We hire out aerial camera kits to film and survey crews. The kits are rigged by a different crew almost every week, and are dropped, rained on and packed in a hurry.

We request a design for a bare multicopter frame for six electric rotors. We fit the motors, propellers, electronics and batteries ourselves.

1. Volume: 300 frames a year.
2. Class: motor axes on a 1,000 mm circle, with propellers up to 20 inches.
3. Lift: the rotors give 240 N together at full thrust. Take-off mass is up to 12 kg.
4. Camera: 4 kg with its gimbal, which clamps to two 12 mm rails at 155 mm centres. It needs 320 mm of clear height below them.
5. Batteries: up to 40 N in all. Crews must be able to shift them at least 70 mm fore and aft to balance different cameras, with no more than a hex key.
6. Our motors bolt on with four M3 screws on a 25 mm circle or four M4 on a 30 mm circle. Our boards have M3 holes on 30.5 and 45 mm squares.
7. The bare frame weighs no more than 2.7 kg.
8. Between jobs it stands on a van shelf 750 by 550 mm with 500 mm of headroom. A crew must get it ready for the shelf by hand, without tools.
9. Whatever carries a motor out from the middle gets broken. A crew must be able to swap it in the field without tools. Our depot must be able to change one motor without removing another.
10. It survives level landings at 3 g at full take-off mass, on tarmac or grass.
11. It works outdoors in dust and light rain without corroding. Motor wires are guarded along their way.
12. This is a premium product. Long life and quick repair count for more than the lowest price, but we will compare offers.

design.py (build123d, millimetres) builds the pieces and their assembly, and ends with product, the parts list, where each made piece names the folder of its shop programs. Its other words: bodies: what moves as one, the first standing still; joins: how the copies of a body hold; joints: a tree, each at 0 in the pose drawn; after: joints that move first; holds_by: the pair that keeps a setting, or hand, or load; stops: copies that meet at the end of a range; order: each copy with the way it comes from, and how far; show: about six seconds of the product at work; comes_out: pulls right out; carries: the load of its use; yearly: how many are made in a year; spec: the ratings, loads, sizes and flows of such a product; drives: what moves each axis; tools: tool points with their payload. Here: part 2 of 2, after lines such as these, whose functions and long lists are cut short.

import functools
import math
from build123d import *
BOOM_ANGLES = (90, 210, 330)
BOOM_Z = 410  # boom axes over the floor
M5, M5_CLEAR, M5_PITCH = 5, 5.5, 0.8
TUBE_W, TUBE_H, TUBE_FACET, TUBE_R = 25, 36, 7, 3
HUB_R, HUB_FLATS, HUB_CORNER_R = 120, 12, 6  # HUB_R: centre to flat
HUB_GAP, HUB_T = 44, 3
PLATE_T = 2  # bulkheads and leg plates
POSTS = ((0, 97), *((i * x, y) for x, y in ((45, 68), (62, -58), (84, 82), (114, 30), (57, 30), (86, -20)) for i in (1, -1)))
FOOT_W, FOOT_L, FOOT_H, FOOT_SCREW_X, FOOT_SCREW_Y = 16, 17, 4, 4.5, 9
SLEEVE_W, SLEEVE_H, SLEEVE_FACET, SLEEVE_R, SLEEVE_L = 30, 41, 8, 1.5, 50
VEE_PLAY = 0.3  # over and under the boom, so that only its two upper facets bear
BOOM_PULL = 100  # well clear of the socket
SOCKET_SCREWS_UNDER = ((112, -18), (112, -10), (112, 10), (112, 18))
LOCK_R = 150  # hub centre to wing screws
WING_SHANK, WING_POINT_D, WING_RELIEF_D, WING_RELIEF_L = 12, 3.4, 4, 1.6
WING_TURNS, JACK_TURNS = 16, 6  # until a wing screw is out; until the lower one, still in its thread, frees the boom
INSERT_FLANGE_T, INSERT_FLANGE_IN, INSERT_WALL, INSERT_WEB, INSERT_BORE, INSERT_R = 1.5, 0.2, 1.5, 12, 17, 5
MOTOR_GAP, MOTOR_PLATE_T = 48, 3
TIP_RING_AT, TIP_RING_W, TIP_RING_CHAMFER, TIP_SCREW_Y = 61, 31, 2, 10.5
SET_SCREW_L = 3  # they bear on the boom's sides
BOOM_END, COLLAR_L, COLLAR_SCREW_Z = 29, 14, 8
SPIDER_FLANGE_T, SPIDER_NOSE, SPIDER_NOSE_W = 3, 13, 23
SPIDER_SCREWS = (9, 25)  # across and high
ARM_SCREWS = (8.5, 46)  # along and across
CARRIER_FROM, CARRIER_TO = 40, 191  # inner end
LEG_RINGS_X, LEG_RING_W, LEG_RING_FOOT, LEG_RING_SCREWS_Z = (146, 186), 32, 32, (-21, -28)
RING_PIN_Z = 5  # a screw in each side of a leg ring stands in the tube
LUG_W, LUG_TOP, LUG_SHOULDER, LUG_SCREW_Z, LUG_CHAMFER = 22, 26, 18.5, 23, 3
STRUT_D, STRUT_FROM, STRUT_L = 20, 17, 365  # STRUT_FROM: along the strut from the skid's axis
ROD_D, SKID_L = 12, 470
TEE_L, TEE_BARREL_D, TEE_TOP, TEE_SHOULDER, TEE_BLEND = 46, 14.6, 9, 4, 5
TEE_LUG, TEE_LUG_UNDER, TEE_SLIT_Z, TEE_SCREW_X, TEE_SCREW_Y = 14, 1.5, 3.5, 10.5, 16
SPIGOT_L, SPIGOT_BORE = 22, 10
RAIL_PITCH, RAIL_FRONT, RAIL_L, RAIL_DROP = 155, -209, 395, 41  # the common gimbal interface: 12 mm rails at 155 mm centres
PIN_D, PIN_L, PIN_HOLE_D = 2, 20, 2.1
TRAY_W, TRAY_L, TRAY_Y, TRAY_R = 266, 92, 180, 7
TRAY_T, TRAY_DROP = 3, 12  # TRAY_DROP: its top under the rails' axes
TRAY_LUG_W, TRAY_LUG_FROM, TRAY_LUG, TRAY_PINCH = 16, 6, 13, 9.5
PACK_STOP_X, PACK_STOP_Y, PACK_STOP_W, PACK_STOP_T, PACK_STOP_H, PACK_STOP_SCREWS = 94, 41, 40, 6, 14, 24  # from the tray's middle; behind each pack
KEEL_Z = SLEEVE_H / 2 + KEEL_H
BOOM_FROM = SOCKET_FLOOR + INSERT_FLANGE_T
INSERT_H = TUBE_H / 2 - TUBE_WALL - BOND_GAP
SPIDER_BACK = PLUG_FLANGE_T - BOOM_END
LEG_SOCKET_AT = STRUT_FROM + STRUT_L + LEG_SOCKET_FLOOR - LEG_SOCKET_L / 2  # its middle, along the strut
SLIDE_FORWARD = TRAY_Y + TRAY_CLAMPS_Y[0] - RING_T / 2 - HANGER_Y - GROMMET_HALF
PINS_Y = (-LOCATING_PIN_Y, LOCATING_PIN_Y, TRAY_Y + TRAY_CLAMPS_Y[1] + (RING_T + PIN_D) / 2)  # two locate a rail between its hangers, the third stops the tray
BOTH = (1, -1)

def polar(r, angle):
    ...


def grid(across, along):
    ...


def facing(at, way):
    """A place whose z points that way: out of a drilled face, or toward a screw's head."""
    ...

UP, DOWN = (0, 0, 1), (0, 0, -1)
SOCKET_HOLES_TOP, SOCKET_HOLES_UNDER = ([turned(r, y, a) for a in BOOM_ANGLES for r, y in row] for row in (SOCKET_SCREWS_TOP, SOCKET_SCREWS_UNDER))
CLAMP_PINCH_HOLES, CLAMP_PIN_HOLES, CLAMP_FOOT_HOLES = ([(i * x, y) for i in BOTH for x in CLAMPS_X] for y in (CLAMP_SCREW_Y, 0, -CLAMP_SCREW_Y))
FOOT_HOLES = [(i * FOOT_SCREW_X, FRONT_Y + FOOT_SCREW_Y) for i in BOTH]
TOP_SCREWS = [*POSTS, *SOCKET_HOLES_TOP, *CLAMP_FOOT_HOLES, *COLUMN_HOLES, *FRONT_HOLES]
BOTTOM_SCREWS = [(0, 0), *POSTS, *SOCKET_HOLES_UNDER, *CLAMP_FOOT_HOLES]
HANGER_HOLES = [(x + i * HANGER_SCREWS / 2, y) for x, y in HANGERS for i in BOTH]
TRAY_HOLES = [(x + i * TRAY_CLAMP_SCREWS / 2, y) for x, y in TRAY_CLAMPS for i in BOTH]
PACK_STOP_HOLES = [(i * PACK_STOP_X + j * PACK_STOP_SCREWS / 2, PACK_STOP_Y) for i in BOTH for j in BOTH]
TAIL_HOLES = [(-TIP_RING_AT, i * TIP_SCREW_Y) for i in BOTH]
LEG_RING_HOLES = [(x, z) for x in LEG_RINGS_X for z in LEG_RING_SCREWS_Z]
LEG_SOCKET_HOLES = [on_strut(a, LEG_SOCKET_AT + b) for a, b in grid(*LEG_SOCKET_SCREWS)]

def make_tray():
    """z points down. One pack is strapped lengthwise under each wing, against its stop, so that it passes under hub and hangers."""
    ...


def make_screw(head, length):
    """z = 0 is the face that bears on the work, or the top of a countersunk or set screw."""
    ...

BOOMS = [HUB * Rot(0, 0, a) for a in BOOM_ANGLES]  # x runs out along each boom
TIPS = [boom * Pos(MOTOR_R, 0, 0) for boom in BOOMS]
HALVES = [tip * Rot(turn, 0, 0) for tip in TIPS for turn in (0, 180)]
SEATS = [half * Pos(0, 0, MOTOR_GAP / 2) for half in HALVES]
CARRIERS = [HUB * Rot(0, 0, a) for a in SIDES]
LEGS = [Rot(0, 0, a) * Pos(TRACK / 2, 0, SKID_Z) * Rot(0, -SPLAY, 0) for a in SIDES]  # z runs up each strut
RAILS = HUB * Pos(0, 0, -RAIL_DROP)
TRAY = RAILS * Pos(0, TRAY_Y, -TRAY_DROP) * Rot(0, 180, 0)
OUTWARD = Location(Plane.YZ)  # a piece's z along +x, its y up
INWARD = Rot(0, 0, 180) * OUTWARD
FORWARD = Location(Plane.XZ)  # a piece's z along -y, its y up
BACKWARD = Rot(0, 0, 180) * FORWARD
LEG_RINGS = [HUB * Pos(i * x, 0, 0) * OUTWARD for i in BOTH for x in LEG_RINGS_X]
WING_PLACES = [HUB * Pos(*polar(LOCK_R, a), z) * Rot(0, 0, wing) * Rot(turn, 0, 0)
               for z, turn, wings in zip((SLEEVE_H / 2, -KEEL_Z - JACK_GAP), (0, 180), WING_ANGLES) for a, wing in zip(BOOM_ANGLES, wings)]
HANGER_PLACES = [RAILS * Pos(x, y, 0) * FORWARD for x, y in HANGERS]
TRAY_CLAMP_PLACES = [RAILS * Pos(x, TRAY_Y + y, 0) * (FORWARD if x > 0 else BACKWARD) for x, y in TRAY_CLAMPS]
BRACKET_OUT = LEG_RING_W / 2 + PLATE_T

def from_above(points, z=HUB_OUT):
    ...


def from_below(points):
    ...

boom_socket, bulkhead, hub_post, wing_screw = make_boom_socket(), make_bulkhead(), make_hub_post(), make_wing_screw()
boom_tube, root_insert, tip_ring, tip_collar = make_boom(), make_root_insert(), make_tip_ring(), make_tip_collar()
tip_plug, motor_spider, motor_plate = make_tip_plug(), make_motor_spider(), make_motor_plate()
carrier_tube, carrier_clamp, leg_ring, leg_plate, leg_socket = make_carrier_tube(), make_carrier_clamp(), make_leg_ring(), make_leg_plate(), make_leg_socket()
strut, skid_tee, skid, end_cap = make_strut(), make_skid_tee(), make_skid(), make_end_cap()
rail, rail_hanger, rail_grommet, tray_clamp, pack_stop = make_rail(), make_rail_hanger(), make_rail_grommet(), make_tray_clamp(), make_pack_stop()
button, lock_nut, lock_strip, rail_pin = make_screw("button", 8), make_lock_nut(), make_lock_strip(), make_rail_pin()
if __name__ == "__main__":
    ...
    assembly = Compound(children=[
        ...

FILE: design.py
        *[place * button for place in from_above(TOP_SCREWS)],  # Top screw
        *[place * make_screw("button", 12) for place in from_above(FOOT_HOLES, FOOT_H - HUB_GAP / 2)],  # Foot screw
        *[place * lock_nut for place in from_below(FOOT_HOLES)],  # Foot nut
        *[boom * Pos(BOOM_FROM, 0, 0) * OUTWARD * boom_tube for boom in BOOMS],  # Boom
        *[boom * Pos(LOCK_R, 0, 0) * OUTWARD * root_insert for boom in BOOMS],  # Root insert
        *[place * wing_screw for place in WING_PLACES],  # Wing screw
        *[place * lock_strip for place in WING_PLACES],  # Lock strip
        *[tip * Pos(-TIP_RING_AT, 0, 0) * INWARD * tip_ring for tip in TIPS],  # Tip ring
        *[tip * facing((-TIP_RING_AT, j * (TUBE_W / 2 + SET_SCREW_L), 0), (0, j, 0)) * make_screw("set", SET_SCREW_L) for tip in TIPS for j in BOTH],  # Set screw
        *[tip * Pos(-BOOM_END - COLLAR_L / 2, 0, 0) * INWARD * tip_collar for tip in TIPS],  # Tip collar
        *[tip * facing((-BOOM_END - COLLAR_L / 2, j * SLEEVE_W / 2, k * COLLAR_SCREW_Z), (0, j, 0)) * make_screw("countersunk", 8) for tip in TIPS for j in BOTH for k in BOTH],  # Collar screw
        *[tip * Pos(-BOOM_END, 0, 0) * OUTWARD * tip_plug for tip in TIPS],  # Tip plug
        *[half * OUTWARD * motor_spider for half in HALVES],  # Motor spider
        *[half * facing((SPIDER_BACK + SPIDER_FLANGE_T, y, z), (1, 0, 0)) * make_screw("cap", 10) for half in HALVES for y, z in grid(*SPIDER_SCREWS) if z > 0],  # Spider screw
        *[seat * motor_plate for seat in SEATS],  # Motor plate
        *[seat * Pos(x, y, MOTOR_PLATE_T) * make_screw("countersunk", 8) for seat in SEATS for x, y in grid(*ARM_SCREWS)],  # Seat screw
        *[seat * Pos(x, y, MOTOR_PLATE_T) * button for seat in SEATS for x, y in TAIL_HOLES],  # Tail screw
        *[carrier * Pos(CARRIER_FROM, 0, 0) * OUTWARD * carrier_tube for carrier in CARRIERS],  # Carrier tube
        *[place * OUTWARD * carrier_clamp for place in from_above(CLAMP_PIN_HOLES, 0)],  # Carrier clamp
        *[place * make_screw("cap", 40) for place in from_below(CLAMP_PINCH_HOLES)],  # Clamp screw
        *[place * make_screw("button", 10) for place in from_below(CLAMP_PIN_HOLES)],  # Carrier screw
        *[place * leg_ring for place in LEG_RINGS],  # Leg ring
        *[place * facing((LUG_W / 2, LUG_SCREW_Z, 0), (1, 0, 0)) * make_screw("cap", 20) for place in LEG_RINGS],  # Ring screw
        *[carrier * facing((x, j * LEG_RING_W / 2, RING_PIN_Z), (0, j, 0)) * make_screw("button", 6) for carrier in CARRIERS for j in BOTH for x in LEG_RINGS_X],  # Ring pin screw
        *[carrier * Pos(0, y, 0) * FORWARD * leg_plate for carrier in CARRIERS for y in (BRACKET_OUT, PLATE_T - BRACKET_OUT)],  # Leg plate
        *[carrier * facing((x, j * BRACKET_OUT, z), (0, j, 0)) * button for carrier in CARRIERS for j in BOTH for x, z in LEG_RING_HOLES + LEG_SOCKET_HOLES],  # Bracket screw
        *[leg * Pos(0, 0, LEG_SOCKET_AT) * leg_socket for leg in LEGS],  # Leg socket
        *[leg * facing((0, j * BRACKET_OUT, LEG_SOCKET_AT), (0, j, 0)) * make_screw("button", 10) for leg in LEGS for j in BOTH],  # Strut screw
        *[leg * Pos(0, 0, STRUT_FROM) * strut for leg in LEGS],  # Strut
        *[leg * skid_tee for leg in LEGS],  # Skid tee
        *[leg * facing((-STRUT_D / 2, 0, STRUT_FROM + SPIGOT_L / 2), (-1, 0, 0)) * make_screw("button", 6) for leg in LEGS],  # Spigot screw
        *[leg * Pos(-TEE_SCREW_X, j * TEE_SCREW_Y, TEE_TOP) * make_screw("button", 10) for leg in LEGS for j in BOTH],  # Tee screw
        *[leg * Pos(0, SKID_L / 2, 0) * FORWARD * skid for leg in LEGS],  # Skid
        *[leg * facing((0, j * SKID_L / 2, 0), (0, j, 0)) * end_cap for leg in LEGS for j in BOTH],  # End cap
        *[RAILS * facing((i * RAIL_PITCH / 2, RAIL_FRONT, 0), (0, -1, 0)) * end_cap for i in BOTH],  # End cap
        *[RAILS * Pos(i * RAIL_PITCH / 2, RAIL_FRONT, 0) * BACKWARD * rail for i in BOTH],  # Rail
        *[RAILS * facing((i * (RAIL_PITCH - PIN_L) / 2, y, 0), (i, 0, 0)) * rail_pin for i in BOTH for y in PINS_Y],  # Rail pin
        *[place * rail_hanger for place in HANGER_PLACES],  # Rail hanger
        *[place * rail_grommet for place in HANGER_PLACES],  # Rail grommet
        *[place * button for place in from_above(HANGER_HOLES, -HUB_GAP / 2)],  # Hanger screw
        TRAY * make_tray(),  # Tray-1
        *[place * tray_clamp for place in TRAY_CLAMP_PLACES],  # Tray clamp
        *[TRAY * Pos(-x, y, TRAY_T) * make_screw("countersunk", 8) for x, y in TRAY_HOLES],  # Tray screw
        *[place * facing((TRAY_LUG_W / 2, TRAY_PINCH, 0), (1, 0, 0)) * make_screw("cap", 16) for place in TRAY_CLAMP_PLACES],  # Tray pinch screw
        *[TRAY * Pos(i * PACK_STOP_X, PACK_STOP_Y, TRAY_T) * pack_stop for i in BOTH],  # Pack stop
        *[TRAY * facing((x, y, 0), DOWN) * button for x, y in PACK_STOP_HOLES],  # Pack stop screw
    ])


# ---- The product
# M3 screws go in with medium threadlocker, or into lock nuts: pinch and pin screws at 0.5 N m, set screws just snug, the others at 1 N m.
# The tray's pinch screws, the only ones that are reset in use, have a nylon patch instead. The screws are A2-70, for the weather.
# The wing screws' threads are greased. What is glued takes toughened epoxy.
# Plates and tubes are sized for these two grades of carbon fibre, and are made in nothing else:
CARBON_PLATE = {"material": "carbon fibre plate, T300-epoxy, quasi-isotropic 0/45/-45/90, 45 GPa, 450 MPa", "finish": "#242424 plastic"}
CARBON_TUBE = {"material": "carbon fibre tube, T700-epoxy, roll-wrapped, 60% of the plies at 0 and the rest at 45/-45/90, 85 GPa, 550 MPa", "finish": "#242424 plastic"}
SILVER = {"material": "aluminium 6061-T6", "finish": "aluminium"}
RED = {"material": "aluminium 6061-T6", "finish": "#9a1420 anodised aluminium"}
BLACK = {"material": "aluminium 6061-T6", "finish": "black anodised aluminium"}
STRONG = {"material": "aluminium 7075-T6"}  # for the wing screws and what flexes to clamp
RUBBER = {"material": "rubber EPDM", "finish": "black rubber"}


def made(name, kind, *threads):
    return {name: {"folder": name.lower().replace(" ", "_"), **kind, **({"threads": list(threads)} if threads else {})}}


def bought(size, finish, *names):
    return {name: {"bought": size, "finish": finish} for name in names}


def batch(name, count, k=0):
    """The names of the k-th run of that many copies."""
    return [f"{name}-{k * count + i + 1}" for i in range(count)]


def way(place, direction):
    """A direction of that place, in the product's frame."""
    return [round(v, 6) for v in (place * Pos(*direction)).position - place.position]


def put(copies, direction, travel):
    return {"put": copies, "from": list(direction), "travel": travel}


def screwed_on(copies, holes):
    """One gripper holds a piece on the bottom plate while the other drives its screws from below."""
    return [put(copies, UP, 50), put([f"Bottom screw-{BOTTOM_SCREWS.index(hole) + 1}" for hole in holes], DOWN, 10)]


def root_steps(k):
    out, count = way(BOOMS[k], (1, 0, 0)), len(SOCKET_SCREWS_UNDER)
    steps = [{"put": batch("Boom socket", 1, k)}, put(batch("Bulkhead", 1, k), out, 55), put(batch("Bulkhead screw", 4, k), out, 10)]
    return [{"group": f"root {k + 1}", "steps": steps}, *screwed_on([f"@root {k + 1}"], SOCKET_HOLES_UNDER[k * count:(k + 1) * count])]


def seat_steps(n):
    """A spider with its plate: the unit to which the owner bolts a motor."""
    side = way(SEATS[n], UP)
    return [{"put": batch("Motor spider", 1, n)}, put(batch("Motor plate", 1, n), side, 10), put(batch("Seat screw", 4, n), side, 10)]


def boom_steps(k):
    out, back = way(BOOMS[k], (1, 0, 0)), way(BOOMS[k], (-1, 0, 0))
    steps = [{"put": batch("Boom", 1, k)}, put(batch("Root insert", 1, k), back, 50), put(batch("Tip ring", 1, k), out, 40),
             put(batch("Tip collar", 1, k), out, 20), put(batch("Tip plug", 1, k), out, 20)]
    steps += [put(batch("Collar screw", 2, 2 * k + n), way(BOOMS[k], (0, j, 0)), 10) for n, j in enumerate(BOTH)]
    for n, j in enumerate(BOTH, 2 * k):
        steps += [put([f"@seat {n + 1}"], (0, 0, j), 30), put(batch("Spider screw", 2, n), out, 12), put(batch("Tail screw", 2, n), (0, 0, j), 10)]
    return steps + [put(batch("Set screw", 1, 2 * k + n), way(BOOMS[k], (0, j, 0)), 5) for n, j in enumerate(BOTH)]


def leg_steps(k):
    leg = LEGS[k]
    steps = [{"put": batch("Strut", 1, k)}, put(batch("Skid tee", 1, k), way(leg, DOWN), 30), put(batch("Spigot screw", 1, k), way(leg, (-1, 0, 0)), 8),
             put(batch("Skid", 1, k), way(leg, (0, 1, 0)), 270), put(batch("Tee screw", 2, k), way(leg, UP), 12),
             *(put(batch("End cap", 1, 2 * k + n), way(leg, (0, j, 0)), 25) for n, j in enumerate(BOTH)), put(batch("Leg socket", 1, k), way(leg, UP), 35)]
    for n, j in enumerate(BOTH):
        side, screws = way(leg, (0, j, 0)), batch("Bracket screw", 8, 2 * k + n)
        steps += [put(batch("Leg plate", 1, 2 * k + n), side, 10), put(screws[4:] + batch("Strut screw", 1, 2 * k + n), side, 12)]
        steps += [put(batch("Leg ring", 2, k), UP, 30)] if n == 0 else []
        steps += [put(screws[:4], side, 10)]
    return steps


def boom_body(k):
    counts = {"Boom": 1, "Root insert": 1, "Tip ring": 1, "Set screw": 2, "Tip collar": 1, "Collar screw": 4, "Tip plug": 1,
              "Motor spider": 2, "Spider screw": 4, "Motor plate": 2, "Seat screw": 8, "Tail screw": 4}
    return [copy for name, count in counts.items() for copy in batch(name, count, k)]


BOOM_NAMES = ("rear boom", "left boom", "right boom")
LOCKS = [(f"{name} {side} screw", k, j, 3 * n + k + 1) for n, (side, j) in enumerate((("upper", 1), ("lower", -1))) for k, name in enumerate(BOOM_NAMES)]
UNDONE = WING_TURNS * 360
RELEASED = {name: UNDONE if j > 0 else JACK_TURNS * 360 for name, k, j, n in LOCKS}

product = {
    "name": "Y6 carbon multicopter frame, 1000 mm",
    "yearly": 300,
    "pieces": {
        **made("Bottom plate", CARBON_PLATE), **made("Top plate", CARBON_PLATE), **made("Bulkhead", CARBON_PLATE),
        **made("Motor plate", CARBON_PLATE), **made("Leg plate", CARBON_PLATE), **made("Tray", CARBON_PLATE),
        **made("Boom", CARBON_TUBE), **made("Carrier tube", CARBON_TUBE), **made("Strut", CARBON_TUBE), **made("Skid", CARBON_TUBE), **made("Rail", CARBON_TUBE),
        **made("Centre post", RED), **made("Front post", RED), **made("Hub post", RED), **made("Carrier clamp", RED | STRONG), **made("Tip plug", RED), **made("Motor spider", RED),
        **made("Wing screw", RED | STRONG, {"male": True, "d": M5, "pitch": M5_PITCH, "from": [0, 0, -WING_RELIEF_L], "to": [0, 0, -WING_SHANK]}),
        **made("Root insert", SILVER, {"male": False, "d": M5, "pitch": M5_PITCH, "from": [0, INSERT_H, 0], "to": [0, INSERT_BORE / 2, 0]}),
        **made("Boom socket", SILVER | STRONG, {"male": False, "d": M5, "pitch": M5_PITCH, "from": [0, -KEEL_Z, LOCK_R - HUB_R], "to": [0, -TUBE_H / 2 - VEE_PLAY, LOCK_R - HUB_R]}),
        **made("Tip ring", SILVER), **made("Tip collar", SILVER), **made("Leg ring", SILVER | STRONG), **made("Skid tee", SILVER | STRONG),
        **made("Leg socket", BLACK), **made("Rail hanger", BLACK), **made("Pack stop", BLACK), **made("Tray clamp", BLACK | STRONG),
        **made("End cap", RUBBER), **made("Rail grommet", RUBBER),
        **bought("ISO7380 M3x8", "stainless steel", "Top screw", "Bottom screw", "Hanger screw", "Pack stop screw"),
        **bought("ISO7380 M3x8", "black stainless steel", "Bulkhead screw", "Bracket screw", "Tail screw"),
        **bought("ISO7380 M3x6", "black stainless steel", "Spigot screw"),
        **bought("ISO7380 M3x6", "stainless steel", "Ring pin screw"),
        **bought("ISO7380 M3x10", "black stainless steel", "Strut screw"),
        **bought("ISO7380 M3x10", "stainless steel", "Tee screw", "Carrier screw"),
        **bought("ISO7380 M3x12", "stainless steel", "Foot screw"),
        **bought("ISO10642 M3x8", "stainless steel", "Collar screw", "Tray screw"),
        **bought("ISO10642 M3x8", "black stainless steel", "Seat screw"),
        **bought("ISO4026 M3x3", "stainless steel", "Set screw"),
        **bought("ISO4762 M3x10", "black stainless steel", "Spider screw"),
        **bought("ISO4762 M3x16", "stainless steel", "Tray pinch screw"),
        **bought("ISO4762 M3x20", "stainless steel", "Ring screw"),
        **bought("ISO4762 M3x40", "stainless steel", "Clamp screw"),
        **bought("ISO10511 M3", "stainless steel", "Foot nut"),
        **bought("ISO2338 2x20", "stainless steel", "Rail pin"),
        "Lock strip": {"bought": "nylon thread-locking strip 1.6 x 7", "material": "PA6", "finish": "blue plastic"},
    },
    "bodies": {
        "frame": ["Bottom plate-1"],
        **{name: boom_body(k) for k, name in enumerate(BOOM_NAMES)},
        **{name: [f"Wing screw-{n}", f"Lock strip-{n}"] for name, k, j, n in LOCKS},
        "payload carrier": ["Tray-1", *batch("Tray clamp", 4), *batch("Tray screw", 8), *batch("Tray pinch screw", 4), *batch("Pack stop", 2), *batch("Pack stop screw", 4)],
    },
    "joins": [
        *([f"{end}-{k}", f"Boom-{k}", "glue"] for end in ("Root insert", "Tip plug") for k in (1, 2, 3)),
        *([f"{end}-{k}", f"Strut-{k}", "glue"] for end in ("Skid tee", "Leg socket") for k in (1, 2)),
        *([f"Skid tee-{k}", f"Skid-{k}", "clamp"] for k in (1, 2)),
        *([f"Carrier clamp-{n + 1}", f"Carrier tube-{n // 2 + 1}", "clamp"] for n in range(4)),
        *([f"Leg ring-{n + 1}", f"Carrier tube-{n // 2 + 1}", "clamp"] for n in range(4)),
        *([f"End cap-{n + 1}", f"Skid-{n // 2 + 1}", "press"] for n in range(4)),
        *([f"End cap-{k + 4}", f"Rail-{k}", "press"] for k in (1, 2)),
        *([f"Rail grommet-{n + 1}", f"Rail-{n // 2 + 1}", "press"] for n in range(4)),
        *([f"Rail pin-{n + 1}", f"Rail-{n // 3 + 1}", "glue"] for n in range(6)),
        *([f"Lock strip-{n}", f"Wing screw-{n}", "press"] for name, k, j, n in LOCKS),
    ],
    "joints": [
        *({"name": name, "type": "slide", "on": "frame", "moves": name, "at": [*polar(LOCK_R, a), BOOM_Z], "axis": [*polar(1, a), 0], "range": [0, BOOM_PULL],
           "comes_out": True, "after": {lock: RELEASED[lock] for lock, owner, j, n in LOCKS if owner == k}} for k, (name, a) in enumerate(zip(BOOM_NAMES, BOOM_ANGLES))),
        *({"name": name, "type": "screw", "on": BOOM_NAMES[k] if j > 0 else "frame", "moves": name, "at": list(WING_PLACES[n - 1].position), "axis": [0, 0, j],
           "pitch": M5_PITCH, "range": [0, UNDONE], "comes_out": True} for name, k, j, n in LOCKS),
        # The rails stand still, and the gimbal is set on them by its own clamps. The tray can fly anywhere between its stops.
        # Its four pinch screws are slackened for the move and tightened after it
        {"name": "payload slide", "type": "slide", "on": "frame", "moves": "payload carrier", "at": [0, TRAY_Y, BOOM_Z - RAIL_DROP], "axis": [0, 1, 0],
         "range": [-SLIDE_FORWARD, 0], "holds_by": ["Tray clamp-1", "Rail-1"]},
    ],
    "stops": [
        *({"joint": name, "at": 0, "between": [f"Root insert-{k + 1}", f"Boom socket-{k + 1}"]} for k, name in enumerate(BOOM_NAMES)),
        {"joint": "payload slide", "at": -SLIDE_FORWARD, "between": ["Tray clamp-1", "Rail grommet-1"]},
        {"joint": "payload slide", "at": 0, "between": ["Tray clamp-2", "Rail pin-3"]},
    ],
    "order": [
        {"put": ["Bottom plate-1"]},
        *(step for n in range(4) for step in (put(batch("Rail hanger", 1, n), DOWN, 10), put(batch("Hanger screw", 2, n), UP, 10))),
        *screwed_on(["Centre post-1"], [(0, 0)]),
        put(["Front post-1"], UP, 10), put(batch("Foot screw", 2), UP, 14), put(batch("Foot nut", 2), DOWN, 10),
        *(step for n, hole in enumerate(POSTS) for step in screwed_on(batch("Hub post", 1, n), [hole])),
        *(step for k in range(3) for step in root_steps(k)),
        *(step for n, hole in enumerate(CLAMP_FOOT_HOLES) for step in screwed_on(batch("Carrier clamp", 1, n), [hole])),
        put(batch("Clamp screw", 4), DOWN, 42),  # left slack until the tubes are in
        *(step for k, carrier in enumerate(CARRIERS) for step in (put(batch("Carrier tube", 1, k), way(carrier, (1, 0, 0)), 90), put(batch("Carrier screw", 2, k), DOWN, 12))),
        put(["Top plate-1"], UP, 10), put(batch("Top screw", len(TOP_SCREWS)), UP, 10),
        *({"group": f"leg {k + 1}", "steps": leg_steps(k)} for k in (0, 1)),
        *(put([f"@leg {k + 1}"], way(carrier, (1, 0, 0)), 55) for k, carrier in enumerate(CARRIERS)),
        *(put(batch("Ring pin screw", 2, 2 * k + n), way(carrier, (0, j, 0)), 8) for k, carrier in enumerate(CARRIERS) for n, j in enumerate(BOTH)),
        put(batch("Ring screw", 4), (0, 1, 0), 22),
        *({"group": f"seat {n + 1}", "steps": seat_steps(n)} for n in range(len(SEATS))),
        *({"group": name, "steps": boom_steps(k)} for k, name in enumerate(BOOM_NAMES)),
        *(put([f"@{name}"], way(boom, (1, 0, 0)), BOOM_PULL) for name, boom in zip(BOOM_NAMES, BOOMS)),
        *({"group": name, "steps": [{"put": [f"Wing screw-{n}"]}, put([f"Lock strip-{n}"], way(WING_PLACES[n - 1], (0, 1, 0)), 5)]} for name, k, j, n in LOCKS),
        *(put([f"@{name}"], (0, 0, j), 14) for name, k, j, n in LOCKS),
        put(batch("Rail grommet", 4), (0, 1, 0), 15),
        put(batch("Rail", 2), (0, -1, 0), 240),  # wetted with soap
        {"group": "tray", "steps": [{"put": ["Tray-1"]}, *(step for n in range(4) for step in (put(batch("Tray clamp", 1, n), UP, 10), put(batch("Tray screw", 2, n), DOWN, 10))),
                                     *(step for n in range(2) for step in (put(batch("Pack stop", 1, n), DOWN, 10), put(batch("Pack stop screw", 2, n), UP, 10)))]},
        put(["@tray"], (0, 1, 0), 100),
        *(put(batch("Rail pin", len(PINS_Y), n), (i, 0, 0), 20) for n, i in enumerate(BOTH)),
        *(put(batch("Tray pinch screw", 2, n), (i, 0, 0), 18) for n, i in enumerate(BOTH)),
        put(["End cap-5", "End cap-6"], (0, -1, 0), 25),
    ],
    "show": [
        {"move": {"payload slide": -SLIDE_FORWARD}, "seconds": 0.9},
        {"move": {"payload slide": 0}, "seconds": 0.9},
        {"move": RELEASED, "seconds": 1.2},
        {"move": {name: BOOM_PULL for name in BOOM_NAMES}, "seconds": 1},
        {"move": {name: 0 for name in BOOM_NAMES}, "seconds": 1},
        {"move": {lock[0]: 0 for lock in LOCKS}, "seconds": 1.2},
    ],
    "drives": [],  # sold bare: every axis is set by hand
    "tools": [{"on": "Rail-1", "at": [0, RAIL_FRONT + 60, BOOM_Z - RAIL_DROP], "payload_kg": 4}],
    "carries": [{"on": batch("Rail", 2), "newtons": 40}, {"on": ["Tray-1"], "newtons": 40}],  # camera with gimbal; two flight batteries
    "spec": {
        "size": [920, 810, None],
        "grams": 2530,
        "loads": [{"on": f"Motor plate-{2 * k + 1}", "newtons": 80, "way": list(UP)} for k in range(3)],  # full thrust of each coaxial pair
    },
}
